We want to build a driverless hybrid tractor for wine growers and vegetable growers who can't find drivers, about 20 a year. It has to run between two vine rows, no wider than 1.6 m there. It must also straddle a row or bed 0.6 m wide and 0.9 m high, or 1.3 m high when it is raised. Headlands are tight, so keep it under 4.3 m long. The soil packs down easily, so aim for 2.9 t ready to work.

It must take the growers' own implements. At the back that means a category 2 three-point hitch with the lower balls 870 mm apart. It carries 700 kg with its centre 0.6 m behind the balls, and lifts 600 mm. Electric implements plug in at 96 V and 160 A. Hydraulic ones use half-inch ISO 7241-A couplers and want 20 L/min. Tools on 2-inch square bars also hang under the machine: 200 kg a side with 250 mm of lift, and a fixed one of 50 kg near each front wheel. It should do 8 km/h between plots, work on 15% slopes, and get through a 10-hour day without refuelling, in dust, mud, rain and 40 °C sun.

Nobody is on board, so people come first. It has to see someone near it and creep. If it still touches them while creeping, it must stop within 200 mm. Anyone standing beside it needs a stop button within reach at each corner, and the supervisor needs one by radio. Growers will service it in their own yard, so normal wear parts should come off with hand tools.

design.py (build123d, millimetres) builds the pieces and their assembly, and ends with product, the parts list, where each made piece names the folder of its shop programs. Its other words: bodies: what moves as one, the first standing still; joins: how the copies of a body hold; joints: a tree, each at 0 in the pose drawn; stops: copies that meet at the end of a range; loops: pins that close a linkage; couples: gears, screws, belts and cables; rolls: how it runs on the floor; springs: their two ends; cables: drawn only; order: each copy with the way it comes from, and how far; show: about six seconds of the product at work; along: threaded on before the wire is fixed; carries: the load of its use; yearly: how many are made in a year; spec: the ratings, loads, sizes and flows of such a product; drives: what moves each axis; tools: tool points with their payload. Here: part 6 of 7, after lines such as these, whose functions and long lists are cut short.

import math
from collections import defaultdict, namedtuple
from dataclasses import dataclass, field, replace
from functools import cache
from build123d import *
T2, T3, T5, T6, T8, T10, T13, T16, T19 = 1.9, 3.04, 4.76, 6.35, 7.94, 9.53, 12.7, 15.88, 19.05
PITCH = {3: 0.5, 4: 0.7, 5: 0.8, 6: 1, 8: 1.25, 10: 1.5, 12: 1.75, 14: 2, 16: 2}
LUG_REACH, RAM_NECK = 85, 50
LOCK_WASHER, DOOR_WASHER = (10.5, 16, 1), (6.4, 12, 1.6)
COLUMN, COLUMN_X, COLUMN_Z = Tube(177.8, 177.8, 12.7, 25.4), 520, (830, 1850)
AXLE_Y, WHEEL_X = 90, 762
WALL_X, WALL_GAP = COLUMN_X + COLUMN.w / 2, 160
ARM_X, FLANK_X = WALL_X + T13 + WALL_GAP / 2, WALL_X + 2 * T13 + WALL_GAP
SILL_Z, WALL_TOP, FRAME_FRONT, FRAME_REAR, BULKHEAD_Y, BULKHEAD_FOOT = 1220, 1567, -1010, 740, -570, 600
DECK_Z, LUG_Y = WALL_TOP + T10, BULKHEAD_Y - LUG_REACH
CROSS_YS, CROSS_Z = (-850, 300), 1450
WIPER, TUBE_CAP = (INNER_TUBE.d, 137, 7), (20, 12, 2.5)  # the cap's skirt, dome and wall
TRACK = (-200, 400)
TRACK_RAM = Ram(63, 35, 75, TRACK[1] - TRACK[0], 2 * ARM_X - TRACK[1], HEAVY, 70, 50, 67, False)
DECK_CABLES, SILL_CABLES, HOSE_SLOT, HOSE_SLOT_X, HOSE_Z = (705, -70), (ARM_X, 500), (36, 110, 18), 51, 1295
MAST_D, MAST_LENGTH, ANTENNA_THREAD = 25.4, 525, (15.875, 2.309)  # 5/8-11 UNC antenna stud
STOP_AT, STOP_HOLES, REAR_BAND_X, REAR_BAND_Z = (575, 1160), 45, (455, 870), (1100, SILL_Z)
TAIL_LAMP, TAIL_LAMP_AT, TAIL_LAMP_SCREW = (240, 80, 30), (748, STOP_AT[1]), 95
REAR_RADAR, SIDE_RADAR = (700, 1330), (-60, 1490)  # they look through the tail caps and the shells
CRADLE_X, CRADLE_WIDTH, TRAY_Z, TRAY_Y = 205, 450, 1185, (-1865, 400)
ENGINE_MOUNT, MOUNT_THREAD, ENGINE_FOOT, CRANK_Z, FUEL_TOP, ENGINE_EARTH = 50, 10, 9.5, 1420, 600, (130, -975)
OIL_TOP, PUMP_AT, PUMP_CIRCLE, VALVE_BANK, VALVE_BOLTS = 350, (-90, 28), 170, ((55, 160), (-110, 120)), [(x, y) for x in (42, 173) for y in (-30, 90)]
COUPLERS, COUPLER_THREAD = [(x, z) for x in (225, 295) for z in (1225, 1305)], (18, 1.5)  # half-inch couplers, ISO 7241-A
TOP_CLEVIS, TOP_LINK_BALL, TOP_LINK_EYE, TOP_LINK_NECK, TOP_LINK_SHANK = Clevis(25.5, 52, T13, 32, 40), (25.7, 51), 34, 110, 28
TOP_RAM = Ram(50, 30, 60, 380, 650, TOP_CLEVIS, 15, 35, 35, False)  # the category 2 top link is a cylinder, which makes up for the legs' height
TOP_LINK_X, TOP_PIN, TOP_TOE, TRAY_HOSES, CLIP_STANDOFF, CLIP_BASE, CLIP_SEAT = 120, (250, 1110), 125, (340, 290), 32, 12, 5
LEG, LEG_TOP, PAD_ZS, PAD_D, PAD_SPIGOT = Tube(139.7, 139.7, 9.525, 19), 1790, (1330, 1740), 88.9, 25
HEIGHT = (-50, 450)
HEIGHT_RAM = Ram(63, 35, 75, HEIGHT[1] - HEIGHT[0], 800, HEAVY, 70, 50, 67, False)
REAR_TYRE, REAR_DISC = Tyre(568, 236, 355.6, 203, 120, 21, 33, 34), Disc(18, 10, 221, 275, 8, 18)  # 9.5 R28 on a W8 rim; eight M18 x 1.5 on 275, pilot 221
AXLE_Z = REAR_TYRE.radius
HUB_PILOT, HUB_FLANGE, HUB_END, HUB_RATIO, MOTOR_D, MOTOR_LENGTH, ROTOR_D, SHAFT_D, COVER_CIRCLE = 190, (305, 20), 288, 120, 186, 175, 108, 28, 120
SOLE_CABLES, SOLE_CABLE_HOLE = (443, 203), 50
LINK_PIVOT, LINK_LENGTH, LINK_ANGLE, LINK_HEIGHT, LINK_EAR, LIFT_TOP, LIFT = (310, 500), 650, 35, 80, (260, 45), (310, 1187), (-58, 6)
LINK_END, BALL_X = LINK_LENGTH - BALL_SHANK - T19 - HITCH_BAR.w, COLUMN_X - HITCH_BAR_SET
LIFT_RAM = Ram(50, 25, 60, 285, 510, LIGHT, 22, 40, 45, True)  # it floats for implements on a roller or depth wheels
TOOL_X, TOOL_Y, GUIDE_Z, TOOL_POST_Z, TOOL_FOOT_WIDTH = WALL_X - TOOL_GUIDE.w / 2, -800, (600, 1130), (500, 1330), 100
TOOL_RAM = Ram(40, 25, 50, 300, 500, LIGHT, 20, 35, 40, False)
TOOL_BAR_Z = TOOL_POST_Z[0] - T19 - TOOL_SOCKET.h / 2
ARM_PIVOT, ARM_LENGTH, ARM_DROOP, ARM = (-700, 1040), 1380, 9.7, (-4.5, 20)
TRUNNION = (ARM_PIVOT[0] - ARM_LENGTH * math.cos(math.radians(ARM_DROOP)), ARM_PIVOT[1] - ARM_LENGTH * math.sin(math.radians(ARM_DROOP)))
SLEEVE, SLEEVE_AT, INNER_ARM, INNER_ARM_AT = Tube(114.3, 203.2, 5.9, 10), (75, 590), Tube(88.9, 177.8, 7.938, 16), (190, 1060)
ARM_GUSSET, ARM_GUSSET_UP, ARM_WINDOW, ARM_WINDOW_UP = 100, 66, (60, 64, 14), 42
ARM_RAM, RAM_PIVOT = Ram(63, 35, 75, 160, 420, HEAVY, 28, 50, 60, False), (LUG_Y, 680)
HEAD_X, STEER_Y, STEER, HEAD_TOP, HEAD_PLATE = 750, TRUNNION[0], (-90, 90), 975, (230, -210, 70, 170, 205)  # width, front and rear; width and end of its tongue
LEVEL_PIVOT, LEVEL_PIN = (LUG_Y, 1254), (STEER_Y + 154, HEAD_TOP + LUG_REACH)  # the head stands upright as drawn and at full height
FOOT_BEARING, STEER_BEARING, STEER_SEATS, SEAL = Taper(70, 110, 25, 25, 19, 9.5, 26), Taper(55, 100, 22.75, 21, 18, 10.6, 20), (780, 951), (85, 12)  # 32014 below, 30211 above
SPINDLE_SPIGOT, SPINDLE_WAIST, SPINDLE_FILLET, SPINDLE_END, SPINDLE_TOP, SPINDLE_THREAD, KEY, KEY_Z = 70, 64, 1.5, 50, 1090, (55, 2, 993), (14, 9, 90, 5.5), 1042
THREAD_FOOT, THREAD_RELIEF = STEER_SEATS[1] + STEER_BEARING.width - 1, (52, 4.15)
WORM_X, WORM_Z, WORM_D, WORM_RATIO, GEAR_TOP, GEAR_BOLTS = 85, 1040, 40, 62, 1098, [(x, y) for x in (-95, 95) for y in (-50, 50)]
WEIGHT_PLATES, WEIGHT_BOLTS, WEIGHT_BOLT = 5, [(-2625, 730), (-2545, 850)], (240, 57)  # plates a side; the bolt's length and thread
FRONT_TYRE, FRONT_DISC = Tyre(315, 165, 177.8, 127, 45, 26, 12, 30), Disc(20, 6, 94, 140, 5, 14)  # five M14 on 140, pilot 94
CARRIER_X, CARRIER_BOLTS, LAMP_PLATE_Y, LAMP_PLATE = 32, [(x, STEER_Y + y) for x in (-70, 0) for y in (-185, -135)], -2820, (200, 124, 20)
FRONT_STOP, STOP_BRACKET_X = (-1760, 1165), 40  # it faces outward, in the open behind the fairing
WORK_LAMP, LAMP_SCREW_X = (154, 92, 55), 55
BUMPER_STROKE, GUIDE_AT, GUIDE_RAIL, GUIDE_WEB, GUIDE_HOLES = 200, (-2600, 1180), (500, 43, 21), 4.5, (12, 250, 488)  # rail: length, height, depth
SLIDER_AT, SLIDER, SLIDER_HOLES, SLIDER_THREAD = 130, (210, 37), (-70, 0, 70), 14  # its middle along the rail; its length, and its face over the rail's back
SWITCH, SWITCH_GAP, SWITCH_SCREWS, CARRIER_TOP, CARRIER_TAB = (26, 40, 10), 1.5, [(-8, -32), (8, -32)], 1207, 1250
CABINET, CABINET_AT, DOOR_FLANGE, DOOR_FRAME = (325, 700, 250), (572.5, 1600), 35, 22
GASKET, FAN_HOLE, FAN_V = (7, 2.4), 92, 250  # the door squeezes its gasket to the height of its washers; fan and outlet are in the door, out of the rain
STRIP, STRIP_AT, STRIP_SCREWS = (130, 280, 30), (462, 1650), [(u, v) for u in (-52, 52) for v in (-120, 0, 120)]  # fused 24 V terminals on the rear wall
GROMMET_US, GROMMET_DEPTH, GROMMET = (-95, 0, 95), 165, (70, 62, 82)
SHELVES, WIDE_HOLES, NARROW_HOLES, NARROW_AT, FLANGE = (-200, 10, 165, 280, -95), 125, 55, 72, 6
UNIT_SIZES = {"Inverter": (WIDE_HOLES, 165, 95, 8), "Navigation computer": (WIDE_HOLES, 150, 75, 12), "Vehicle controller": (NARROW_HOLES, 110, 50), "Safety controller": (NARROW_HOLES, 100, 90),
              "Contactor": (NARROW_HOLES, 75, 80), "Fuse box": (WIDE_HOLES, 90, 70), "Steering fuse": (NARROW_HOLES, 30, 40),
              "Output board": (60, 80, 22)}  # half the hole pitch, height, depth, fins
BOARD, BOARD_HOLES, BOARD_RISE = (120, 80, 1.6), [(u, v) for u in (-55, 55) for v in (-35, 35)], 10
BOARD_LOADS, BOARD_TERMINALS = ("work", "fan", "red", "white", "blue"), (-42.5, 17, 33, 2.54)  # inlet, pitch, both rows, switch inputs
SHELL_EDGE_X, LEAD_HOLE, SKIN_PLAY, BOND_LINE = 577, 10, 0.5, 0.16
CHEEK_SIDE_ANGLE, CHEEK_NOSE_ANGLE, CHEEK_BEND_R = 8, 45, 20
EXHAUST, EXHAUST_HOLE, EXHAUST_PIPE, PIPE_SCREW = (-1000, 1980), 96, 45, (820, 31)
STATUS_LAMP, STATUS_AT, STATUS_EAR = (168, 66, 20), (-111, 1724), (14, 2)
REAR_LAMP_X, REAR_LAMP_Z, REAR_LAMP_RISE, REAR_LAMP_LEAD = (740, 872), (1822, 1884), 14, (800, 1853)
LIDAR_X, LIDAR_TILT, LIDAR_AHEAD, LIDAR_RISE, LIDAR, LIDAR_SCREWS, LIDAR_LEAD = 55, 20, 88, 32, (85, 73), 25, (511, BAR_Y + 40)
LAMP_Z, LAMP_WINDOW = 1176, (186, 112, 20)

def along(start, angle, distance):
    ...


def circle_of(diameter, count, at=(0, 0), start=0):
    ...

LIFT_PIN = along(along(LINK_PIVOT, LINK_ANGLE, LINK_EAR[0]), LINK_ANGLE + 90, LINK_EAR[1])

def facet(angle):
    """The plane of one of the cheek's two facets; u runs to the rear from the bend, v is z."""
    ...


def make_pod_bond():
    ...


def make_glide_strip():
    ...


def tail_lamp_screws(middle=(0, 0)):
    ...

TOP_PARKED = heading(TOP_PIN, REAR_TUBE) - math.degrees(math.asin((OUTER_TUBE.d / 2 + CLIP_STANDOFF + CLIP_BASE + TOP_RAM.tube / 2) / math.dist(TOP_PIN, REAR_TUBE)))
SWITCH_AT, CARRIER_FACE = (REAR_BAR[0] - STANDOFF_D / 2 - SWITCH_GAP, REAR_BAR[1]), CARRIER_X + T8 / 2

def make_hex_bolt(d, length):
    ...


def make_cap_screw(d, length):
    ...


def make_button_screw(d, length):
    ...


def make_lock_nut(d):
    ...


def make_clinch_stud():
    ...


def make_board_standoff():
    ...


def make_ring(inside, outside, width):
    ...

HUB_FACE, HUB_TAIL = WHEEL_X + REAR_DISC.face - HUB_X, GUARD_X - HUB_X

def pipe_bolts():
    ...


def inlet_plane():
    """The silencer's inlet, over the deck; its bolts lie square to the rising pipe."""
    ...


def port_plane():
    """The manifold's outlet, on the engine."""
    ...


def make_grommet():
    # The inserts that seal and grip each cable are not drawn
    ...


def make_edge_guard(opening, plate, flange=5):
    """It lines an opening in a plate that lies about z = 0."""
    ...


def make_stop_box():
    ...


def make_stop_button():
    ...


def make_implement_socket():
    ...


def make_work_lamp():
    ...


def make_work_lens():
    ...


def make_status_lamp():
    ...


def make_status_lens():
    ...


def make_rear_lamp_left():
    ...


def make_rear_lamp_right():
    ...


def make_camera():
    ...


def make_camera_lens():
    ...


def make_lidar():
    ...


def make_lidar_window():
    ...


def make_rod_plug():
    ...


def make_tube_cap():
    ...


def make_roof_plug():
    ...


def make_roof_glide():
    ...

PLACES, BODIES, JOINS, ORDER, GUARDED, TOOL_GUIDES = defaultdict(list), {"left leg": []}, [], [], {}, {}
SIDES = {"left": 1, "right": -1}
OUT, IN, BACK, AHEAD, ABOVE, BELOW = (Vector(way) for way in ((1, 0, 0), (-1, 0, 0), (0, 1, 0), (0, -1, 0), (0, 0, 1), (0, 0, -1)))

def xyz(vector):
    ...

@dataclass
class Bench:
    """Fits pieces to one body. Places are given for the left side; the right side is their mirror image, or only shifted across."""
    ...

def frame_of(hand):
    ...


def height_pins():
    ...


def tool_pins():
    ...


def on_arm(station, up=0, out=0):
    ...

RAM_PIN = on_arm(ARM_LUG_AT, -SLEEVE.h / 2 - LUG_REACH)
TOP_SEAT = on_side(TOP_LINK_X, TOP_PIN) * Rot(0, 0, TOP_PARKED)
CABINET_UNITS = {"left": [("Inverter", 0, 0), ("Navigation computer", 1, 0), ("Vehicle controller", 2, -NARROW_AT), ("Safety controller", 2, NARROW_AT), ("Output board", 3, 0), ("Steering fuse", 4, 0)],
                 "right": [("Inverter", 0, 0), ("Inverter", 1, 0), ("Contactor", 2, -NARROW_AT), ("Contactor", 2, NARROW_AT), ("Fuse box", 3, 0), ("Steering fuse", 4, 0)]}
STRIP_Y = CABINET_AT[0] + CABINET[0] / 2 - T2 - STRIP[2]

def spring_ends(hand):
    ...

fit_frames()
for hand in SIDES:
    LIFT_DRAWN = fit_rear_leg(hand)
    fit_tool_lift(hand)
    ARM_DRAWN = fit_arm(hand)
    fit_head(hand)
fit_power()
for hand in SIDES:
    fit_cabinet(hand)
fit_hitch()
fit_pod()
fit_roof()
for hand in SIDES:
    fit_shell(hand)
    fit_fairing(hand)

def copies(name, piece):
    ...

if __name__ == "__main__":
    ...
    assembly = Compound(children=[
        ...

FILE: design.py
        *copies("Sole guard", make_edge_guard((SOLE_CABLE_HOLE, SOLE_CABLE_HOLE, SOLE_CABLE_HOLE / 2), T19)),  # Sole guard
        *copies("Roof grommet", make_edge_guard((LEAD_HOLE, LEAD_HOLE, LEAD_HOLE / 2), T2, 2)),  # Roof grommet
        *copies("Implement socket", make_implement_socket()),  # Implement socket
        *copies("Stop box", make_stop_box()),  # Stop box
        *copies("Stop button", make_stop_button()),  # Stop button
        *copies("Work lamp", make_work_lamp()),  # Work lamp
        *copies("Work lamp lens", make_work_lens()),  # Work lamp lens
        *copies("Status lamp", make_status_lamp()),  # Status lamp
        *copies("Status lens red", make_status_lens()),  # Status lens red
        *copies("Status lens clear", make_status_lens()),  # Status lens clear
        *copies("Status lens blue", make_status_lens()),  # Status lens blue
        *copies("Rear lamp left", make_rear_lamp_left()),  # Rear lamp left
        *copies("Rear lamp right", make_rear_lamp_right()),  # Rear lamp right
        *copies("Camera", make_camera()),  # Camera
        *copies("Camera lens", make_camera_lens()),  # Camera lens
        *copies("Lidar", make_lidar()),  # Lidar
        *copies("Lidar window", make_lidar_window()),  # Lidar window
        *copies("Rod plug", make_rod_plug()),  # Rod plug
        *copies("Tube cap", make_tube_cap()),  # Tube cap
        *copies("Slide wiper", make_ring(WIPER[0], WIPER[1] + 0.04, WIPER[2])),  # Slide wiper
        *copies("Roof glide", make_roof_glide()),  # Roof glide
        *copies("Roof plug", make_roof_plug()),  # Roof plug
        *copies("Glide strip", make_glide_strip()),  # Glide strip
        *copies("Pod bond", make_pod_bond()),  # Pod bond
        *copies("Grommet", make_grommet()),  # Grommet
        *copies("Board standoff", make_board_standoff()),  # Board standoff
        *copies("Door washer", make_ring(*DOOR_WASHER)),  # Door washer
        *copies("Clinch stud", make_clinch_stud()),  # Clinch stud
        *copies("Lock nut M4", make_lock_nut(4)),  # Lock nut M4
        *copies("Lock nut M10", make_lock_nut(10)),  # Lock nut M10
        *copies("Lock nut M12", make_lock_nut(12)),  # Lock nut M12
        *copies("Lock nut M16", make_lock_nut(16)),  # Lock nut M16
        *copies("Bolt M6x10", make_hex_bolt(6, 10)),  # Bolt M6x10
        *copies("Bolt M6x16", make_hex_bolt(6, 16)),  # Bolt M6x16
        *copies("Bolt M8x12", make_hex_bolt(8, 12)),  # Bolt M8x12
        *copies("Bolt M8x16", make_hex_bolt(8, 16)),  # Bolt M8x16
        *copies("Bolt M8x20", make_hex_bolt(8, 20)),  # Bolt M8x20
        *copies("Bolt M10x20", make_hex_bolt(10, 20)),  # Bolt M10x20
        *copies("Bolt M10x30", make_hex_bolt(10, 30)),  # Bolt M10x30
        *copies("Bolt M10x60", make_hex_bolt(10, 60)),  # Bolt M10x60
        *copies("Bolt M12x25", make_hex_bolt(12, 25)),  # Bolt M12x25
        *copies("Bolt M12x80", make_hex_bolt(12, 80)),  # Bolt M12x80
        *copies("Bolt M14x25", make_hex_bolt(14, 25)),  # Bolt M14x25
        *copies("Bolt M16x40", make_hex_bolt(16, 40)),  # Bolt M16x40
        *copies("Bolt M16x50", make_hex_bolt(16, 50)),  # Bolt M16x50
        *copies("Weight bolt", make_hex_bolt(16, WEIGHT_BOLT[0])),  # Weight bolt
        *copies("Bolt M16x140", make_hex_bolt(16, 140)),  # Bolt M16x140
        *copies("Button screw M4x16", make_button_screw(4, 16)),  # Button screw M4x16
        *copies("Button screw M5x20", make_button_screw(5, 20)),  # Button screw M5x20
        *copies("Button screw M6x8", make_button_screw(6, 8)),  # Button screw M6x8
        *copies("Button screw M6x10", make_button_screw(6, 10)),  # Button screw M6x10
        *copies("Button screw M6x16", make_button_screw(6, 16)),  # Button screw M6x16
        *copies("Button screw M8x12", make_button_screw(8, 12)),  # Button screw M8x12
        *copies("Button screw M8x16", make_button_screw(8, 16)),  # Button screw M8x16
        *copies("Cap screw M3x6", make_cap_screw(3, 6)),  # Cap screw M3x6
        *copies("Cap screw M4x8", make_cap_screw(4, 8)),  # Cap screw M4x8
        *copies("Cap screw M4x16", make_cap_screw(4, 16)),  # Cap screw M4x16
        *copies("Cap screw M4x45", make_cap_screw(4, 45)),  # Cap screw M4x45
        *copies("Cap screw M6x12", make_cap_screw(6, 12)),  # Cap screw M6x12
        *copies("Cap screw M6x16", make_cap_screw(6, 16)),  # Cap screw M6x16
        *copies("Cap screw M12x35", make_cap_screw(12, 35)),  # Cap screw M12x35
    ])


# ---- Materials and bought units
BLACK, GREY, GREEN = "#1c2026 paint", "#565d68 paint", "#35d43c"
BLACK_STEEL, BRIGHT_STEEL, PIN_STEEL = ("structural steel S355", BLACK), ("structural steel S355", "zinc steel"), ("alloy steel 42CrMo4", "zinc steel")
CABINET_STEEL, SPRING_STEEL, ACETAL, BOARD_STOCK = ("mild steel S235", "#2c333d paint"), ("spring steel", "zinc steel"), ("acetal (POM)", "black plastic"), ("FR4", "green")
GREEN_SHEET, GREEN_MOULDING, GREEN_PRINT, GREY_PRINT = ("ASA", f"{GREEN} plastic"), ("HDPE", f"{GREEN} plastic"), ("PA12", f"{GREEN} paint"), ("PA12", GREY)
GREY_SHEET, BLACK_SHEET, LIGHT_SHEET = (("aluminium 5052-H32", finish) for finish in (GREY, BLACK, "#d8dadc paint"))
BALLAST_STEEL, EXHAUST_STEEL = ("mild steel S235", BLACK), ("stainless steel 304", "stainless steel")
GREY_SECTION, BLACK_SECTION = (("aluminium 6063-T6", finish) for finish in (GREY, BLACK))
WHEEL_DRIVE = f"electric wheel drive: finned 96 V 8 kW motor, 25 N m rated, 45 peak, 5100 rpm, planetary hub reducer {HUB_RATIO}:1, 24 V 32 N m spring brake with hand release, sine-cosine encoder"
STEERING_DRIVE = f"steering drive: worm gearbox {WORM_RATIO}:1 with 96 V 1 kW geared servo motor, 22 N m rated, 36 peak, built-in amplifier, brake and absolute output encoder"
GENERATOR_SET = "three-cylinder diesel 18.5 kW with permanent-magnet generator, rectifier and output contactor, 96 V 160 A, fuel solenoid 24 V"
FILLER, TAIL_PIPE = "flanged fuel filler neck 50 mm with locking cap", "exhaust tip 45 mm with mineral lagging and heat shield"
ROLLER_GUIDE = "linear roller guide, size 43: C rail 500 long, and slider 210 long with five sealed rollers and wipers"
REAR_WHEEL, FRONT_WHEEL = "wheel W8 x 28 for 2600 kg with row-crop tyre 9.5 R28, load index 126 A8: 1700 kg, and 2550 kg to 10 km/h", "wheel 5J x 14 with lugged tyre 630 x 165, load index 98 A8: 750 kg"
COOLING_PACK = "cooling pack: 17 kW engine radiator and 4 kW oil cooler with foam outlet seal and a brushless 24 V 350 W fan, 0.55 m3/s at 200 Pa, filled"
SCREWS = {"Bolt": "ISO4017", "Cap screw": "ISO4762", "Button screw": "ISO7380"}
OIL_BAR, TOOL_BAR = 180, 70  # reliefs: the main one, and those of the tool lifts' sections


def made(stock, *names):
    return {name: {"folder": name.lower().replace(" ", "_"), "material": stock[0], "finish": stock[1]} for name in names}


def bought(name, material, finish, kg, threads=None):
    return {"bought": name, "material": material, "finish": finish, "grams": round(1000 * kg), **({"threads": threads} if threads else {})}


def female(d, points, start, end, pitch=None):
    return [{"male": False, "d": d, "pitch": pitch or PITCH[d], "from": [*point, start], "to": [*point, end]} for point in points]


def male(d, start, end, pitch=None):
    return [{**female(d, [(0, 0)], start, end, pitch)[0], "male": True}]


def port_threads(plane):
    return [{"male": False, "d": 8, "pitch": PITCH[8], **{end: xyz(plane.from_local_coords((*point, z))) for end, z in (("from", 0), ("to", -16))}} for point in pipe_bolts()]


def cylinder(ram):
    return f"hydraulic cylinder {ram.bore}/{ram.rod} x {ram.stroke}, {ram.closed:.0f} closed, {OIL_BAR} bar, with {'solenoid lock' if ram in (ARM_RAM, LIFT_RAM) else 'load-holding'} valves and position sensor"


PIECES = {
    **made(BLACK_STEEL, "Frame wall", "Bulkhead", "Sill", "Deck", "Rear plate", "Column", "Column gusset", "Outer tube", "Inner tube", "Tube end", "Roof post", "Vent frame", "Cheek stay",
           "Antenna mast", "Cradle beam", "Tray", "Hitch plate", "Leg", "Sole", "Hub plate", "Motor guard", "Motor cover", "Lift cheek", "Lower link", "Tool guide", "Tool foot",
           "Tool socket", "Arm sleeve", "Root cheek", "Sleeve collar", "Inner arm", "Arm end", "Fork cheek", "Level eye", "Level tube", "Steering housing", "Head side", "Head top",
           "Fork leg", "Fork crown", "Front hub", "Carrier foot", "Carrier plate", "Lamp plate", "Pod bracket", "Arm gusset", "Top link lug", "Pivot boss", "Trunnion boss",
           "Lug 30", "Lug 25", "Outer collar", "Inner collar", "Shell standoff", "Cover standoff", "Clip standoff", "Spindle", "Spring bar", "Bumper cheek", "Fairing bar", "Stop bracket",
           "Arm shim", "Tool holder", "Holder flange", "Link lug", "Link brace", "Link flange", "Hitch bar", "Leg top", "Battery shelf", "Shelf gusset",
           "Link plate", "Weight arm", "Fork tube", "Fork tie"),
    **made(BALLAST_STEEL, "Front weight"),
    **made(EXHAUST_STEEL, "Downpipe", "Pipe flange"),
    **made(BRIGHT_STEEL, "Tool post", "Level rod", "Front axle", "Axle spacer"),
    **made(SPRING_STEEL, "Bumper spring"),
    **made(PIN_STEEL, "Pin 40", "Pin 30", "Pin 25", "Top link pin", "Trunnion pin"),
    **made(ACETAL, "Slide bush", "Slide piston", "Leg pad", "Tool pad"),
    **made(CABINET_STEEL, "Cabinet back", "Cabinet side", "Cabinet rear left", "Cabinet rear right", "Door frame"),
    **made(LIGHT_SHEET, "Cabinet door"),
    **made(GREEN_SHEET, "Side shell left", "Side shell right", "Tail cap left", "Tail cap right", "Nose pod", "Seam strap"),
    **made(GREEN_PRINT, "Shell foot left", "Shell foot right"),
    **made(GREEN_MOULDING, "Fairing"),
    **made(GREY_SHEET, "Roof panel", "Roof strip", "Roof packer", "Hood panel", "Roof rib", "Centre rib", "Foot bracket", "Cheek panel left", "Cheek panel right", "Side panel", "Fairing insert",
           "Arm cover left", "Arm cover right"),
    **made(GREY_SECTION, "Roof rail"),
    **made(GREY_PRINT, "Wing left", "Wing right", "Rail tail"),
    **made(BLACK_SECTION, "Bar foot", "Bar post", "Bar tube", "Bar rod"),
    **made(BLACK_SHEET, "Lidar bracket", "Vent mesh", "Slot screen", "Duct back", "Duct wall", "Duct face", "Fork cover"),
    **made(BOARD_STOCK, "Output board"),
    "Track cylinder barrel": bought(cylinder(TRACK_RAM), "steel", BLACK, 13.5),
    "Track cylinder rod": bought(cylinder(TRACK_RAM), "steel, hard chromed", "chrome", 8.5),
    "Height cylinder barrel": bought(cylinder(HEIGHT_RAM), "steel", BLACK, 12.5),
    "Height cylinder rod": bought(cylinder(HEIGHT_RAM), "steel, hard chromed", "chrome", 7),
    "Arm cylinder barrel": bought(cylinder(ARM_RAM), "steel", BLACK, 6.4),
    "Arm cylinder rod": bought(cylinder(ARM_RAM), "steel, hard chromed", "chrome", 4),
    "Lift cylinder barrel": bought(cylinder(LIFT_RAM), "steel", BLACK, 5),
    "Lift cylinder rod": bought(cylinder(LIFT_RAM), "steel, hard chromed", "chrome", 3.7),
    "Tool cylinder barrel": bought(cylinder(TOOL_RAM), "steel", BLACK, 3.6),
    "Tool cylinder rod": bought(cylinder(TOOL_RAM), "steel, hard chromed", "chrome", 2.3),
    "Hub spindle": bought(WHEEL_DRIVE, "steel", BLACK, 35),
    "Hub drum": bought(WHEEL_DRIVE, "ductile iron", BLACK, 36, female(REAR_DISC.thread, circle_of(REAR_DISC.circle, REAR_DISC.bolts, start=22.5), HUB_FACE, HUB_FACE - 20, 1.5)),
    "Hub cap": bought(WHEEL_DRIVE, "steel", "zinc steel", 0.8),
    "Hub bearing cup": bought(WHEEL_DRIVE, "bearing steel 100Cr6", "ground steel", 0.9),
    "Hub bearing cone": bought(WHEEL_DRIVE, "bearing steel 100Cr6", "ground steel", 1.7),
    "Hub seal": bought(WHEEL_DRIVE, "rubber", "black rubber", 0.25),
    "Wheel motor housing": bought(WHEEL_DRIVE, "aluminium", "aluminium", 4),
    "Wheel motor stator": bought(WHEEL_DRIVE, "steel and copper", "copper", 7.5),
    "Wheel motor rotor": bought(WHEEL_DRIVE, "steel", "ground steel", 8),
    "Wheel brake": bought(WHEEL_DRIVE, "steel", "zinc steel", 6.7, female(6, circle_of(COVER_CIRCLE, 3), HUB_TAIL, HUB_TAIL + 16)),
    "Wheel encoder": bought(WHEEL_DRIVE, "aluminium", "black plastic", 0.15),
    "Leg fan": bought("axial fan 120 x 38 with finger guard, 24 V 12 W, 220 m3/h, IP68", "PBT-GF30", "black plastic", 0.3),
    "Rear rim": bought(REAR_WHEEL, "steel", "#30343a paint", 34),
    "Rear tyre": bought(REAR_WHEEL, "rubber", "black rubber", 48),
    "Front rim": bought(FRONT_WHEEL, "steel", "#30343a paint", 8),
    "Front tyre": bought(FRONT_WHEEL, "rubber", "black rubber", 12),
    "Wheel bolt": bought("wheel bolt M18 x 1.5 x 30, class 10.9", "steel", "blackened steel", 0.11, male(18, 0, -30, 1.5)),
    "Steering case": bought(STEERING_DRIVE, "ductile iron", BLACK, 15, female(12, GEAR_BOLTS, HEAD_TOP, HEAD_TOP + 17)),
    "Steering hub": bought(STEERING_DRIVE, "alloy steel 42CrMo4", "ground steel", 2.8),
    "Steering worm wheel": bought(STEERING_DRIVE, "phosphor bronze", "phosphor bronze", 1.7),
    "Steering worm": bought(STEERING_DRIVE, "steel", "ground steel", 3.2),
    "Steering motor": bought(STEERING_DRIVE, "aluminium", BLACK, 6),
    "Steering encoder": bought(STEERING_DRIVE, "aluminium", "aluminium", 0.3),
    "Steering bearing cup": bought("taper roller bearing 30211, 55 x 100 x 22.75", "bearing steel 100Cr6", "ground steel", 0.231),
    "Steering bearing cone": bought("taper roller bearing 30211, 55 x 100 x 22.75", "bearing steel 100Cr6", "ground steel", 0.469),
    "Foot bearing cup": bought("taper roller bearing 32014 X, 70 x 110 x 25", "bearing steel 100Cr6", "ground steel", 0.26),
    "Foot bearing cone": bought("taper roller bearing 32014 X, 70 x 110 x 25", "bearing steel 100Cr6", "ground steel", 0.58),
    "Steering seal": bought("rotary shaft seal 85 x 110 x 12, type A, nbr", "rubber", "black rubber", 0.095),
    "Spindle nut": bought("bearing nut with nylon insert GUK M55 x 2", "steel", "zinc steel", 0.21, female(55, [(0, 0)], 0, 11, 2)),
    "Cone shim": bought("shim ring pack DIN988 55 x 68, 2 thick", "steel", "steel", 0.019),
    "Key": bought("parallel key DIN6885 A 14 x 9 x 90, steel C45", "steel C45", "steel", 0.086),
    "Wheel bearing inner ring": bought("sealed ball bearing 6207-2RS, 35 x 72 x 17", "bearing steel 100Cr6", "ground steel", 0.14),
    "Wheel bearing outer ring": bought("sealed ball bearing 6207-2RS, 35 x 72 x 17", "bearing steel 100Cr6", "ground steel", 0.15),
    "Pivot bush": bought("flanged composite bush 40 x 44 x 26, flange 53", "mild steel strip with sintered bronze and PTFE lining", "tin-plated steel", 0.062),
    "Eye bush": bought("self-lubricating plain bush 25 x 28 x 19, 80 MPa", "PA6-GF30", "dark grey plastic", 0.004),
    "Guide rail": bought(ROLLER_GUIDE, "steel", "zinc steel", 1.3),
    "Guide slider": bought(ROLLER_GUIDE, "steel", "aluminium", 0.8, female(8, [(SLIDER_AT + s, 0) for s in SLIDER_HOLES], SLIDER[1], SLIDER[1] - SLIDER_THREAD)),
    "Panel sleeve": bought("knurled steel spacer sleeve 10 x 6.4 x 6.1", "mild steel S235", BLACK, 0.002),
    "Lock washer": bought("serrated safety washer 10.5 x 16 x 1", "steel", "zinc steel", 0.001),
    "Washer M4": bought("wide washer 4.3 x 12 x 1", "steel", "zinc steel", 0.001),
    "Washer M6": bought("wide washer 6.4 x 25 x 1.5", "steel", "zinc steel", 0.005),
    "Washer M10": bought("wide washer 10.5 x 30 x 2.5", "steel", "zinc steel", 0.012),
    "Washer M12": bought("wide washer 13 x 37 x 3", "steel", "zinc steel", 0.022),
    "Washer M16": bought("wide washer 17 x 50 x 3", "steel", "zinc steel", 0.04),
    "Link ball": bought("weld-on ball end, category 2", "mild steel S235", BLACK, 1.1),
    "Top link": bought(f"category 2 top link with ball ends: {cylinder(TOP_RAM)}", "steel", BLACK, 6.5),
    "Top link rod": bought(f"category 2 top link with ball ends: {cylinder(TOP_RAM)}", "steel, hard chromed", "chrome", 3.8),
    "Top link clip": bought("rubber clip with steel foot for a 60 mm tube, holds 300 N", "rubber", "black rubber", 0.1),
    "Coupler": bought("hydraulic bulkhead coupler 1/2 inch, ISO 7241-A", "steel", "zinc steel", 0.35, male(COUPLER_THREAD[0], 0, -24, COUPLER_THREAD[1])),
    "Filler neck": bought(FILLER, "steel", BLACK, 0.9),
    "Filler cap": bought(FILLER, "PA6", "black plastic", 0.1),
    "Engine mount": bought("rubber buffer mount 50 x 50 M10, two tapped holes", "rubber bonded to steel", "black rubber", 0.19, female(10, [(0, 0)], 0, MOUNT_THREAD) + female(10, [(0, 0)], ENGINE_MOUNT, ENGINE_MOUNT - MOUNT_THREAD)),
    "Engine": bought(GENERATOR_SET, "cast iron", "#3c5068 paint", 125, port_threads(port_plane())),
    "Generator": bought(GENERATOR_SET, "aluminium and copper", "aluminium", 62),
    "Radiator": bought(COOLING_PACK, "aluminium", "black paint", 31),
    "Radiator seal": bought(COOLING_PACK, "foam", "black rubber", 0.02),
    "Exhaust bellows": bought("weld-in exhaust bellows 45 x 150 with insulating jacket", "stainless steel 304", "stainless steel", 0.6),
    "Downpipe lagging": bought("exhaust wrap of mineral fibre with foil face, 18 thick, for 750 C, with tie wire", "ceramic fibre", "aluminium", 0.2),
    "Silencer": bought("insulated exhaust silencer with bracket", "stainless steel 304", "stainless steel", 8, [{"male": False, "d": 6, "pitch": PITCH[6], **{end: [PIPE_SCREW[0], EXHAUST[0] - r, EXHAUST[1] - DECK_Z] for end, r in (("from", PIPE_SCREW[1]), ("to", 23))}},
                                                                                                                   *port_threads(inlet_plane())]),
    "Tail pipe": bought(TAIL_PIPE, "stainless steel 304", "stainless steel", 0.25),
    "Pipe lagging": bought(TAIL_PIPE, "ceramic fibre", "white", 0.03),
    "Pipe shield": bought(TAIL_PIPE, "stainless steel 304", "blackened steel", 0.25),
    "Fuel tank": bought("diesel tank 72 L with pump, gauge, vent valve and 50 mm filler spigot, full", "HDPE", "black plastic", 68),
    "Oil tank": bought("oil tank 35 L with return filter and breather, filled", "steel and oil", BLACK, 52, female(8, [*circle_of(PUMP_CIRCLE, 4, PUMP_AT, 45), *VALVE_BOLTS], OIL_TOP, OIL_TOP - 14)),
    "Oil pump": bought("96 V 9 kW motor with gear pump 25 L/min 180 bar", "aluminium and copper", "aluminium", 40),
    "Valve bank": bought("valve manifold 24 V, 12 proportional sections, two of them with a float position, balance valve between two others, dump valve, main and section reliefs, CAN node", "steel", "blackened steel", 22),
    "Battery": bought("lithium iron phosphate battery module 96 V 75 Ah, 7.2 kWh, IP67, with through terminals, fuse, battery manager, thermistors and contactor", "steel and cells", "#50555c paint", 85),
    "Charger": bought("isolated mains charger 230 V to 96 V 3.3 kW, IP67, with input and output fuses", "aluminium", "aluminium", 8),
    "Auxiliary supply": bought("isolated converter 96 V to 24 V 1 kW with 24 V 20 Ah buffer battery and fuses", "aluminium and cells", "#50555c paint", 16),
    "Inertial unit": bought("inertial unit and dual RTK receiver 24 V 5 W", "aluminium", "#c86420 paint", 0.5),
    "Radio receiver": bought("safety radio receiver and mobile modem with their whip antennas, 24 V 8 W", "ABS", "#d8b020 plastic", 0.6),
    "Antenna": bought("RTK satellite antenna, 5/8-11 UNC", "ASA", "white plastic", 0.3, male(ANTENNA_THREAD[0], 0, -16, ANTENNA_THREAD[1])),
    "Inverter": bought("motor inverter 96 V 350 A peak with safe torque off", "aluminium", "aluminium", 4.5),
    "Navigation computer": bought("fanless computer 24 V 60 W", "aluminium", "black anodised aluminium", 3),
    "Vehicle controller": bought("mobile controller 24 V with CAN and valve outputs", "aluminium", "#50555c paint", 0.9),
    "Safety controller": bought("two-channel safety controller 24 V", "PC", "#e8c820 plastic", 0.5),
    "Contactor": bought("contactor 96 V 400 A, 24 V coil", "PA6-GF30", "black plastic", 0.7),
    "Fuse box": bought("fuse box 96 V with service disconnect, 400 A main fuse, 200 A generator fuse, 160 A and 20 A branch fuses, precharge and insulation monitor", "PC", "grey plastic", 1.6),
    "Steering fuse": bought("covered fuse holder with 30 A 125 V fuse", "PC", "grey plastic", 0.1),
    "Terminal strip": bought("terminal strip 24 V 60 A on its plate: 10 mm2 feed terminals, twelve fused ways, 48 signal terminals", "PA6", "grey plastic", 0.8, female(6, STRIP_SCREWS, 0, 11)),
    "Filter fan": bought("clip-in filter fan 24 V 6 W, 55 m3/h, IP54, for a 92 mm square hole", "ABS", "grey plastic", 0.25),
    "Outlet filter": bought("clip-in outlet filter, IP54, for a 92 mm square hole", "ABS", "grey plastic", 0.07),
    "Door gasket": bought("self-adhesive closed-cell EPDM foam strip 7 x 2.4", "foam", "black rubber", 0.005) | {"flexible": True},
    "Key station": bought("control station with key switch and reset button, IP66", "PC", "#30343a plastic", 0.2),
    "Mains inlet": bought("mains inlet 230 V 16 A with earth and cap, IP67", "PA6", "#30343a plastic", 0.25),
    "Earth lug": bought("uninsulated copper cable lug M8, 6 mm2", "copper, tinned", "tin", 0.002),
    "Bumper switch": bought("inductive safety switch 24 V, two outputs, 4 mm range", "PBT-GF30", "#e8c820 plastic", 0.04),
    "Safety radar": bought("safety radar for outdoor use 24 V 3 W, 9 m range, two outputs, IP67", "PA6", "black plastic", 0.35),
    "Sounder": bought("warning sounder 24 V 10 W, 107 dB, IP67", "PA6-GF30", "black plastic", 0.2),
    "Tail lamp": bought("LED tail lamp 24 V 5 W, 240 x 80, IP67", "ABS", "#9a9ea4 plastic", 0.3, female(6, tail_lamp_screws(), 0, 12)),
    "Tail lamp lens": bought("LED tail lamp 24 V 5 W, 240 x 80, IP67", "PC", "#5a5254 plastic", 0.08),
    "Weight bolt": bought(f"hexagon bolt DIN931 M16 x {WEIGHT_BOLT[0]}, class 8.8", "steel", "zinc steel", 0.41, male(16, WEIGHT_BOLT[1] - WEIGHT_BOLT[0], -WEIGHT_BOLT[0])),
    "Slot guard": bought("rubber edge trim for 13 mm plate, cut to length", "rubber", "black rubber", 0.015),
    "Hole guard": bought("rubber edge trim for 10 mm plate, cut to length", "rubber", "black rubber", 0.015),
    "Arm guard": bought("rubber edge trim for 16 mm plate, cut to length", "rubber", "black rubber", 0.015),
    "Sole guard": bought("rubber edge trim for 19 mm plate, cut to length", "rubber", "black rubber", 0.015),
    "Roof grommet": bought("rubber grommet for a 10 mm hole, 2 mm panel", "rubber", "black rubber", 0.001) | {"flexible": True},
    "Implement socket": bought("socket 96 V 160 A", "PA6-GF30", "#e07018 plastic", 0.6),
    "Stop box": bought("emergency stop station, 40 mm head, twist release, 2 NC", "PC", "#30343a plastic", 0.15),
    "Stop button": bought("emergency stop station, 40 mm head, twist release, 2 NC", "PA6", "red plastic", 0.03),
    "Work lamp": bought("LED work lamp 24 V 45 W", "aluminium", "black paint", 0.8, female(6, [(-LAMP_SCREW_X, 0), (LAMP_SCREW_X, 0)], 0, 12)),
    "Work lamp lens": bought("LED work lamp 24 V 45 W", "PC", "#e8ecf2 plastic", 0.06),
    "Status lamp": bought("three-colour LED status lamp 24 V 9 W", "aluminium", "aluminium", 0.25),
    "Status lens red": bought("three-colour LED status lamp 24 V 9 W", "PC", "#e03048 plastic", 0.015),
    "Status lens clear": bought("three-colour LED status lamp 24 V 9 W", "PC", "#dfe4f0 plastic", 0.015),
    "Status lens blue": bought("three-colour LED status lamp 24 V 9 W", "PC", "#2860f0 plastic", 0.015),
    "Rear lamp left": bought("LED corner lamp 24 V 6 W, left", "PC", "#e8ecf2 plastic", 0.12),
    "Rear lamp right": bought("LED corner lamp 24 V 6 W, right", "PC", "#e8ecf2 plastic", 0.12),
    "Camera": bought("camera, power over Ethernet, 4 W", "aluminium", "#b0a060 anodised aluminium", 0.25),
    "Camera lens": bought("camera, power over Ethernet, 4 W", "glass", "black plastic", 0.01),
    "Lidar": bought("lidar, 85 mm, 24 V 18 W", "aluminium", "aluminium", 0.4, female(4, circle_of(2 * LIDAR_SCREWS, 4, start=45), 0, 8)),
    "Lidar window": bought("lidar, 85 mm, 24 V 18 W", "PC", "black plastic", 0.05),
    "Rod plug": bought("ribbed tube insert for 25.4 x 3 tube", "LDPE", "black plastic", 0.003),
    "Tube cap": bought("push-on end cap for a 165 mm pipe", "LDPE", "black plastic", 0.08),
    "Slide wiper": bought("split press-in rod wiper 127 x 137 x 7", "rubber", "black rubber", 0.03),
    "Roof glide": bought("push-in glide button 6 mm", "PA6", "light grey plastic", 0.001),
    "Roof plug": bought("flush blanking plug for a 50 mm hole", "LDPE", "#565d68 plastic", 0.005),
    "Glide strip": bought("self-adhesive nylon wear strip 25 x 2.5", "PA6", "black plastic", 0.135),

    "Pod bond": bought("elastic polyurethane adhesive, bead 38 x 2 laid on spacers", "rubber", "black rubber", 0.037),
    "Grommet": bought("split cable entry with sealing inserts for a 70 mm hole, 2 mm panel, IP54", "rubber", "black rubber", 0.015),
    "Board standoff": bought("male-female hexagon standoff M3 x 10 + 6, 5.5 across flats, brass", "brass", "brass", 0.002, male(3, -0.75, -6) + female(3, [(0, 0)], BOARD_RISE, BOARD_RISE - 6)),
    "Door washer": {"bought": "ISO7089 M6"},
    "Clinch stud": {"bought": "STUD M4x16"},
    "Lock nut M4": {"bought": "ISO10511 M4"},
    "Lock nut M10": {"bought": "ISO7040 M10"},
    "Lock nut M12": {"bought": "ISO7040 M12"},
    "Lock nut M16": {"bought": "ISO7040 M16"},
    **{name: {"bought": f"{SCREWS[name.rsplit(' ', 1)[0]]} {name.split()[-1]}"} for name in PLACES if name.rsplit(" ", 1)[0] in SCREWS},
}
PIECES["Spindle"]["threads"] = male(SPINDLE_THREAD[0], SPINDLE_THREAD[2], THREAD_FOOT, SPINDLE_THREAD[1])


# ---- Motion
JOINTS, STOPS, LOOPS, COUPLES, DRIVES, TOOLS, SPRINGS = [], [], [], [], [], [], []


def joint(name, kind, on, moves, where, axis, limits=None, **more):
    JOINTS.append({"name": name, "type": kind, "on": on, "moves": moves, "at": xyz(where), "axis": xyz(axis), **({"range": [round(v, 2) for v in limits]} if limits else {}), **more})


def ram_drive(name, piece, ram, speed, pulls=False):
    """Its force at the relief pressure is the peak."""
    force = round((TOOL_BAR if ram == TOOL_RAM else OIL_BAR) / 10 * math.pi / 4 * (ram.bore ** 2 - pulls * ram.rod ** 2), -2)
    DRIVES.append({"joint": name, "by": piece, "rated": 0.8 * force, "peak": force, "speed": speed, "brake": True})


def ram_pair(piece, k):
    return [f"{piece} barrel-{k}", f"{piece} rod-{k}"]


def ram_slide(name, on, moves, where, axis, limits, pair, ram, speed, pulls=False):
    joint(name, "slide", on, moves, where, axis, limits)
    STOPS.extend({"joint": name, "at": end, "between": pair} for end in limits)
    ram_drive(name, pair, ram, speed, pulls)


def ram_linkage(name, on, link, base, end, ram, drawn):
    """A cylinder that swings on its base pin and pulls a link round."""
    joint(f"{name} barrel", "hinge", on, f"{name} barrel", base, OUT)
    joint(f"{name} cylinder", "slide", f"{name} barrel", f"{name} rod", end, (end - base).normalized(), (-drawn, ram.stroke - drawn))
    LOOPS.append({"between": [f"{name} rod", link], "at": xyz(end), "axis": xyz(OUT)})


ram_slide("track", "frame", "right frame", (0, CROSS_YS[0], CROSS_Z), OUT, TRACK, ram_pair("Track cylinder", 1), TRACK_RAM, 20, pulls=True)
for k, (hand, side) in enumerate(SIDES.items(), 1):
    base, point = frame_of(hand), Bench(hand, side).point
    leg, arm, head, fork = (f"{hand} {body}" for body in ("leg", "arm", "head", "fork"))
    upon, moves, way = (leg, base, ABOVE) if hand == "left" else (base, leg, BELOW)  # the left wheel stays on the ground
    ram_slide(f"{hand} height", upon, moves, point((COLUMN_X, AXLE_Y, PAD_ZS[0])), way, HEIGHT, ram_pair("Height cylinder", k), HEIGHT_RAM, 30)
    joint(f"{hand} rear wheel", "hinge", leg, f"{hand} rear wheel", point((WHEEL_X, AXLE_Y, AXLE_Z)), OUT)
    joint(f"{hand} wheel rotor", "hinge", leg, f"{hand} wheel rotor", point((COLUMN_X, AXLE_Y, AXLE_Z)), OUT)
    COUPLES.append({"follows": f"{hand} wheel rotor", "drive": f"{hand} rear wheel", "ratio": -HUB_RATIO, "between": [f"Wheel motor rotor-{k}", f"Hub drum-{k}"], "unit": True})
    DRIVES.append({"joint": f"{hand} rear wheel", "by": [f"Wheel motor stator-{k}", f"Wheel motor rotor-{k}"], "rated": 2700, "peak": 3500, "speed": 252, "brake": True})  # 9 km/h; the inverter limits the peak

    joint(arm, "hinge", base, arm, point((ARM_X, *ARM_PIVOT)), OUT, ARM)
    joint(head, "hinge", arm, head, point((HEAD_X, *TRUNNION)), OUT)
    joint(f"{hand} level link", "hinge", base, f"{hand} level link", point((ARM_X, *LEVEL_PIVOT)), OUT)
    LOOPS.append({"between": [f"{hand} level link", head], "at": xyz(point((ARM_X, *LEVEL_PIN))), "axis": xyz(OUT)})
    ram_linkage(arm, base, arm, point((ARM_X, *RAM_PIVOT)), point(RAM_PIN), ARM_RAM, ARM_DRAWN)
    DRIVES.append({"joint": arm, "by": ram_pair("Arm cylinder", k), "rated": 10500, "peak": 13100, "speed": 1.5, "brake": True})
    joint(f"{hand} steering", "hinge", head, fork, point((HEAD_X, STEER_Y, STEER_SEATS[0])), ABOVE, STEER)
    joint(f"{hand} worm", "hinge", head, f"{hand} worm", (side * HEAD_X + WORM_X, STEER_Y, WORM_Z), BACK)
    COUPLES.append({"follows": f"{hand} worm", "drive": f"{hand} steering", "ratio": WORM_RATIO, "between": [f"Steering worm-{k}", f"Steering worm wheel-{k}"], "unit": True})
    DRIVES.append({"joint": f"{hand} steering", "by": [f"Steering motor-{k}", f"Steering worm-{k}"], "rated": 600, "peak": 1000, "speed": 40, "brake": True})
    joint(f"{hand} front wheel", "hinge", fork, f"{hand} front wheel", point((HEAD_X, STEER_Y, FRONT_TYRE.radius)), OUT)
    joint(f"{hand} bumper", "slide", head, f"{hand} bumper", point((HEAD_X, GUIDE_AT[0] + SLIDER_AT, GUIDE_AT[1])), BACK, (0, BUMPER_STROKE))
    STOPS.extend({"joint": f"{hand} bumper", "at": end, "between": [f"Fairing bar-{bar}", f"Carrier plate-{2 * k}"]} for end, bar in ((0, 2 * k), (BUMPER_STROKE, 2 * k - 1)))
    SPRINGS.append({"copy": f"Bumper spring-{k}", "from": [head, xyz(spring_ends(hand)[0])], "to": [f"{hand} bumper", xyz(spring_ends(hand)[1])]})

    joint(f"{hand} hitch", "hinge", leg, f"{hand} lower link", point((COLUMN_X, *LINK_PIVOT)), OUT, LIFT)
    ram_linkage(f"{hand} lift", leg, f"{hand} lower link", point((COLUMN_X, *LIFT_TOP)), point((COLUMN_X, *LIFT_PIN)), LIFT_RAM, LIFT_DRAWN)
    DRIVES.append({"joint": f"{hand} hitch", "by": ram_pair("Lift cylinder", k), "rated": 4500, "peak": 5700, "speed": 19, "brake": True})
    ram_slide(f"{hand} tool lift", base, f"{hand} tool post", point((TOOL_X, TOOL_Y, GUIDE_Z[0])), BELOW, (0, TOOL_RAM.stroke), ram_pair("Tool cylinder", k), TOOL_RAM, 100, pulls=True)
    TOOLS.append({"on": f"Link ball-{k}", "at": xyz(point((BALL_X, *along(LINK_PIVOT, LINK_ANGLE, LINK_LENGTH)))), "payload_kg": 350})
    TOOLS.append({"on": f"Tool socket-{2 * k - 1}", "at": xyz(point((TOOL_X, TOOL_Y, TOOL_BAR_Z))), "payload_kg": 200})
TOP_SWING = round(-180 - TOP_PARKED - math.degrees(math.asin((TRAY_Z - TOP_LINK_EYE - TOP_PIN[1]) / TOP_RAM.closed)), 2)  # from its clip, round until it meets the tray
joint("top link", "hinge", "frame", "top link", (TOP_LINK_X, *TOP_PIN), OUT, (TOP_SWING, 0), holds_by=["Top link clip-1", "Top link-1"])
STOPS.append({"joint": "top link", "at": TOP_SWING, "between": ["Top link rod-1", "Tray-1"]})
ram_slide("top link length", "top link", "top link rod", TOP_SEAT.position, Plane(TOP_SEAT).x_dir, (0, TOP_RAM.stroke), ["Top link-1", "Top link rod-1"], TOP_RAM, 60, pulls=True)


# ---- Cables and hoses, but for the lidar's lead and the lines along the arms. Their ties and clamps are not drawn
# 96 V bus, 400 A: two battery modules in parallel (2 x 120 mm2) -> main fuse -> main contactor (120 mm2) -> 160 A branch fuses -> three inverters (35 mm2); from each side's inverter a 30 A fuse -> steering drive (6 mm2).
#   Main fuse -> 160 A fuse -> second contactor -> implement socket. The generator (160 A) feeds the bus through its own 200 A fuse, the charger (35 A) the battery. The bus floats, and is watched for leaks.
#   Each wheel motor has a power cable, and a signal cable for its encoder, 24 V brake and fan, from its inverter; both hang in a loop behind the leg, which rises by half the leg's stroke.
# 230 V, 16 A: inlet -> charger; its earth has a stud on the right frame, and a bond joins the two frames.
# 24 V, 40 A: 20 A fuse -> auxiliary supply -> left terminal strip (6 mm2) -> a trunk with CAN to the right strip. Each strip feeds its side's units, each through its own fuse.
#   Left strip -> 15 A, 1.5 mm2 -> output board -> one lead from each output back to the strip -> lamps and fans of both sides.
#   The cooling fan (15 A) has its own 20 A fuse on the left strip and 2.5 mm2; the board only enables it. The vehicle controller sounds the sounder before a start and while reversing. The starter has plus and minus from the buffer battery; the engine has an earth strap.
#   Lidar, camera and the RTK receiver, which has both antennas, end at the computer; engine, valves and the cylinders' sensors at the vehicle controller; inverters and steering drives are on CAN.
# Stop circuit, two channels: two buttons, the bumper and the rear and side radars of each side, and the radio stop -> that side's strip -> safety controller (from the right by a trunk of its own).
#   The front radar has its own lead to it. The tractor doesn't move off while a radar sees a person; a rear radar slows it from 4 m, and stops it at 1 m behind the implement.
#   Safety controller -> strips -> both contactors' coils, safe torque off and brakes; by their own leads -> dump valve, and fuel solenoid and generator's contactor. The key station resets it.
# Oil, 25 L/min: tank -> pump -> valve manifold -> two hoses to each of ten cylinders and two pairs of couplers; back through the oil cooler and the filter.
#   On the move the arm cylinders' lock valves are open and the balance valve joins the two, so that the front wheels share their load as on a pivoting axle.
#   In float the lift cylinders' lock valves are open and their sections join both ports to the tank, so that the links follow the implement. The sensor's lead feeds a cylinder's lock valves, which shut without current.
CABLES = []
POWER, BRANCH, MAIN = ((d, "#e8701c rubber") for d in (22, 14, 12))
SHEATHED, BIG_HOSE, HOSE, TRUNK, SIGNAL, LEAD, CORE = ((d, "black rubber") for d in (22, 17, 13, 12, 8, 6, 4))
EARTH = (5, "#9cc428 rubber")
LEAD_X, LOOP_Y, ALLEY_X = WALL_X - T6 - GROMMET_DEPTH, 240, 452
WHEEL_INVERTER, COMPUTER, CONTROLLER, SAFETY, OUTPUTS, STEERING_FUSE = range(6)  # the left cabinet's units
PUMP_INVERTER, SOCKET_CONTACTOR, MAIN_CONTACTOR, FUSES = range(1, 5)  # those that differ on the right


def cable(kind, side, *route):
    """A route is points with rounded corners; a body's name starts the points on that body, and between two bodies the cable hangs free."""
    runs, through, bench = [], [], Bench("", side)
    for item in route:
        if isinstance(item, str):
            runs.append((item, []))
        else:
            runs[-1][1].append(bench.point(item))
    for body, points in runs:
        ways = [(b - a).normalized() for a, b in zip(points, points[1:])]
        leans = [0, *(math.tan(math.radians(a.get_angle(b)) / 2) for a, b in zip(ways, ways[1:])), 0]
        radii = [0.98 * (b - a).length / (leans[k] + leans[k + 1] + 1e-9) for k, (a, b) in enumerate(zip(points, points[1:]))]
        marks = [(points[0], ways[0])]
        for k in range(1, len(points) - 1):
            run = leans[k] * min(3 * kind[0] + 25, radii[k - 1], radii[k])
            marks += [(points[k] - ways[k - 1] * run, ways[k - 1]), (points[k] + ways[k] * run, ways[k])] if run > 1 else []
        marks.append((points[-1], ways[-1]))
        through += [[body, xyz(point), xyz(way)] for k, (point, way) in enumerate(marks) if k in (0, len(marks) - 1) or min((point - marks[k - 1][0]).length, (point - points[-1]).length) > 5]
    CABLES.append({"d": kind[0], "finish": kind[1], "through": through})


def lane(offset, *route):
    """The line that keeps its place in a bundle along a route."""
    points, offset = [Vector(item) for item in route if not isinstance(item, str)], Vector(offset)
    ways, moved = [(b - a).normalized() for a, b in zip(points, points[1:])], []
    for point, before, after in zip(points, ways[:1] + ways, ways + ways[-1:]):
        mitre = before + after
        moved.append(point + offset - before * offset.dot(mitre) / before.dot(mitre))
        offset -= mitre * 2 * offset.dot(mitre) / mitre.dot(mitre)
    return [item if isinstance(item, str) else moved.pop(0) for item in route]


def terminal(hand, unit, y, rise=0):
    """A point on the face of one of a cabinet's units."""
    piece, shelf, _ = CABINET_UNITS[hand][unit]
    return Vector(WALL_X - T6 - UNIT_SIZES[piece][2], y, CABINET_AT[1] + SHELVES[shelf] + rise)


def board_terminal(name):
    """The top of one of the output board's screw terminals."""
    inlet, pitch, edge, inputs = BOARD_TERMINALS
    u, v = (inputs, edge) if name == "inputs" else (inlet + pitch * ["inlet", *BOARD_LOADS].index(name), -edge)
    return terminal("left", OUTPUTS, CABINET_AT[0] - u, v)


def grommet_lane(grommet, offset):
    return LEAD_X + offset[0], CABINET_AT[0] + GROMMET_US[grommet] + offset[1]


def from_unit(hand, unit, grommet, offset, z, rise=0):
    """From a unit through a grommet, counted from the front, to a height over or under the cabinet."""
    x, y = grommet_lane(grommet, offset)
    start = terminal(hand, unit, y, rise)
    return [start, Vector(x, y, start.Z), Vector(x, y, z)]


def strip_row(row):
    """The height of a row of the terminal strip, counted from its foot."""
    return STRIP_AT[1] - STRIP[1] / 2 + 10 + 20 * row


def from_strip(row, grommet, offset, z):
    x, y = grommet_lane(grommet, offset)
    return [Vector(x, STRIP_Y, strip_row(row)), Vector(x, y, strip_row(row)), Vector(x, y, z)]


def wire_to_strip(kind, hand, end, row, x):
    """From a point on a unit's face to the terminal strip beside it."""
    z = strip_row(row)
    cable(kind, SIDES[hand], frame_of(hand), end, (x, end.Y, end.Z), *[(x, end.Y, z)] * (abs(z - end.Z) > 1), (x, STRIP_Y, z))


def mirrored(points):
    return [Vector(-Vector(point).X, Vector(point).Y, Vector(point).Z) for point in points]


def valve_port(ram, base, end, ports, out=80):
    """The last straight to the top of a cylinder's valve."""
    run = (Vector(end) - Vector(base)).normalized()
    up = run.cross(Vector(ports).cross(run)).normalized()
    return [Vector(base) + run * (RAM_NECK + 42) + up * (ram.tube / 2 + 22 + rise) for rise in (out, 0)]


def twin_hose(side, offset, *route, sensor=(0, 0, 10)):
    """A cylinder's two hoses, and its sensor's lead."""
    for way in (-1, 1):
        cable(HOSE, side, *lane(Vector(offset) * way, *route))
    cable(CORE, side, *lane(sensor, *route))


def wire_side(hand, side):
    frame, leg, hole_y = frame_of(hand), f"{hand} leg", SOLE_CABLES[1]
    for kind, offset, r in ((SHEATHED, (14, 0), MOTOR_D / 2), (SIGNAL, (-9, 0), 82.5)):  # wheel motor, and its brake
        x, y = grommet_lane(0, offset)
        loop = [(y, 900), (y, 725), ((y + hole_y) / 2, 725), ((y + hole_y) / 2, 1090), (hole_y, 1090), (hole_y, 675), along((AXLE_Y, AXLE_Z), 45, r)]
        cable(kind, side, frame, *from_unit(hand, WHEEL_INVERTER, 0, offset, 1220, 30 * (kind == SIGNAL)), leg, *((x, *point) for point in loop))
    cable(CORE, side, leg, (COLUMN_X + 3, AXLE_Y, AXLE_Z + MOTOR_D / 2), (COLUMN_X + 3, AXLE_Y, LEG_TOP + T5))  # its fan

    slot_x = ARM_X + HOSE_SLOT_X
    trunk = [(LEAD_X, CABINET_AT[0], 1260), (LEAD_X, CABINET_AT[0], 1165), (ARM_X, 520, 1165), (ARM_X, 520, HOSE_Z), (slot_x, 100, HOSE_Z), (slot_x, -605, HOSE_Z), (slot_x - 20, -612, 1190),
             f"{hand} arm", on_arm(110, 62), on_arm(INNER_ARM_AT[1] + 16, ARM_WINDOW_UP), f"{hand} head", (HEAD_X, -1845, 1060), (HEAD_X, -1860, 1170), (HEAD_X, -1960, 1170)]
    def on_head(*points):
        return [(HEAD_X + side * x, y, z) for x, y, z in points]
    motor_y, switch_x, switch_y = STEER_Y - 190, CARRIER_FACE + SWITCH[2] / 2, SWITCH_AT[0] - SWITCH[1]
    cable(MAIN, side, frame, *from_unit(hand, STEERING_FUSE, 1, (7, 7), 0)[:2], *lane((7, 7), *trunk), *on_head((WORM_X, -2030, 1128), (WORM_X, motor_y, 1128), (WORM_X, motor_y, WORM_Z + 42.5)))
    ends = [(SIGNAL, (7, -7), trunk, on_head((0, STEER_Y, 1172), (0, STEER_Y, GEAR_TOP + 42))),
            (LEAD, (-7, 7), trunk, [*on_head((-14, -2100, 1170), (-14, -2200, 1110), (0, -2540, 1105), (0, -2540, 1060)), f"{hand} bumper",
                                    *on_head((0, -2795, 1060), (0, -2795, LAMP_Z), (0, LAMP_PLATE_Y - T5, LAMP_Z))]),
            (CORE, (-2, 0), trunk, on_head((25, -2100, 1165), (25, -2320, 1165), (25, -2320, 1270), (switch_x, -2280, 1270), (switch_x, -2280, SWITCH_AT[1]), (switch_x, switch_y, SWITCH_AT[1]))),
            (LEAD, (-7, -7), trunk[:-1], [(HEAD_X, *FRONT_STOP), (HEAD_X + STOP_BRACKET_X + T10, *FRONT_STOP)])]
    for row, (kind, offset, route, end) in enumerate(ends):  # steering's CAN, work lamp, bumper switch, front stop button
        cable(kind, side, frame, *from_strip(row, 1, offset, 0)[:2], *lane(offset, *route), *end)
    cable(LEAD, side, frame, *from_strip(0, 2, (-16, 0), STOP_AT[1] - 15), (STOP_AT[0], 690, STOP_AT[1]), (STOP_AT[0], FRAME_REAR + T6, STOP_AT[1]))
    (lamp_x, low), (hole_x, hole_y) = TAIL_LAMP_AT, (SILL_CABLES[0] - 28, SILL_CABLES[1])
    cable(LEAD, side, frame, *from_strip(4, 2, (0, 0), 1205), (lamp_x, 667, 1205), (lamp_x, 690, low), (lamp_x, FRAME_REAR + T6, low))
    for row, way, end in ((2, 1, [(REAR_RADAR[0], 660, REAR_RADAR[1]), (REAR_RADAR[0], FRAME_REAR + T6, REAR_RADAR[1])]), (3, -1, [(hole_x, 100, 1340), (hole_x, *SIDE_RADAR), (FLANK_X, *SIDE_RADAR)])):
        y = hole_y + 6 * way
        cable(LEAD, side, frame, *from_strip(row, 2, (0, 16 * way), 1192), (hole_x, y + 60, 1192), (hole_x, y, 1192), (hole_x, y, REAR_RADAR[1]), *end)
    wire_jumper(MAIN, hand, WHEEL_INVERTER, STEERING_FUSE, CABINET_AT[0] - 22, (20, 0))
    wire_to_strip(SIGNAL, hand, terminal(hand, WHEEL_INVERTER, 640, 40), 0, 470)  # safe torque off, brake supply and CAN
    fan = (CABINET_AT[0] + FAN_HOLE / 2, CABINET_AT[1] - FAN_V)
    cable(CORE, side, frame, (402, STRIP_Y, strip_row(0)), (402, 655, strip_row(0)), (380, 655, fan[1]), (380, *fan))
    lamp = facet(CHEEK_NOSE_ANGLE).location * Pos(*STATUS_AT, T2)
    cable(LEAD, side, frame, *from_strip(13, 2, (17, 4), 1975), (660, 560, 1975), (730, 300, 2090), (730, -1200, 2090), (660, -1460, 2060), (lamp * Pos(0, 0, -110)).position, lamp.position)
    lamp_x, lamp_z = REAR_LAMP_LEAD
    cable(LEAD, side, frame, *from_strip(12, 2, (23, -6), 1988), (lamp_x, 590, 1988), (lamp_x, 620, lamp_z), (lamp_x, 786, lamp_z))

    def from_valves(k, z):
        """From the valve bank into the alley beside the cradle; the right side's hoses cross in a loop."""
        if hand == "left":
            return [(0, 8, 0), "frame", (CRADLE_X + VALVE_BANK[0][1], -70, z), (ALLEY_X, -70, z)]
        x, high, y = -CRADLE_X - VALVE_BANK[0][0] - 14 - 26 * k, 1875 + 22 * k, -140 + 16 * k
        return [(6.5, 0, 0), "frame", (x, VALVE_BANK[1][0], 1600), (x, -165, 1600), (x, -165, high), (x, -240, high), frame, (ALLEY_X, -240, high), (ALLEY_X, y, high), (ALLEY_X, y, z)]

    slot_x, port_y = ARM_X - HOSE_SLOT_X, height_pins()[0][1] - HEIGHT_RAM.tube / 2 - 11
    arm_port, lift_port = valve_port(ARM_RAM, (ARM_X, *RAM_PIVOT), RAM_PIN, ABOVE, 50), valve_port(LIFT_RAM, (COLUMN_X, *LIFT_TOP), (COLUMN_X, *LIFT_PIN), BACK)
    tool_port = valve_port(TOOL_RAM, *tool_pins(), AHEAD)
    twin_hose(side, *from_valves(0, 1575), (ALLEY_X, -250, 1575), (ALLEY_X, -250, 1420), (slot_x, -250, 1420), (slot_x, -480, HOSE_Z), (slot_x, -605, HOSE_Z), (slot_x, -605, 930),
              f"{hand} arm barrel", *arm_port)
    twin_hose(side, *from_valves(1, 1592), (ALLEY_X, -380, 1592), (ALLEY_X, -380, 1380), (ARM_X - 10, -380, 1380), (ARM_X - 10, -100, HOSE_Z), (ARM_X - 10, 480, HOSE_Z),
              (ARM_X - 10, 480, 1120), (ARM_X - 10, 700, 1120), (620, 700, 1120), f"{hand} lift barrel", *lift_port)
    twin_hose(side, *from_valves(2, 1625), (ALLEY_X, tool_port[0].Y, 1625), (ALLEY_X, tool_port[0].Y, 1200), *tool_port)
    start = [*from_valves(3, 1642), (ALLEY_X, -240, 1642), (ALLEY_X + 30, -240, 1770)] if hand == "left" else [*from_valves(3, 1770)[:-2], (ALLEY_X, -190, 1941)]
    twin_hose(side, *start, (COLUMN_X, port_y, 1770), (COLUMN_X, port_y, height_pins()[0][2] - RAM_NECK - 10))
    if hand == "left":
        port = Vector(ARM_X - RAM_NECK - 75, LUG_Y + TRACK_RAM.tube / 2 + 11, CROSS_Z)
        twin_hose(side, *from_valves(0, 1609), (ALLEY_X, port.Y, 1609), (ALLEY_X, port.Y, CROSS_Z), port, sensor=(0, 0, -8))


def wire_across(kind, start, *left):
    """From the right cabinet, in a loop that follows the track, to the left half."""
    z = start[-1].Z
    cable(kind, 1, "right frame", *mirrored([*start, (LEAD_X, 380, z), (LEAD_X, LOOP_Y, z)]), "frame", *left)


def wire_jumper(kind, hand, first, second, y, rises=(0, 0), reach=LEAD_X - 30):
    a, b = terminal(hand, first, y, rises[0]), terminal(hand, second, y, rises[1])
    cable(kind, SIDES[hand], frame_of(hand), a, (reach, y, a.Z), (reach, y, b.Z), b)
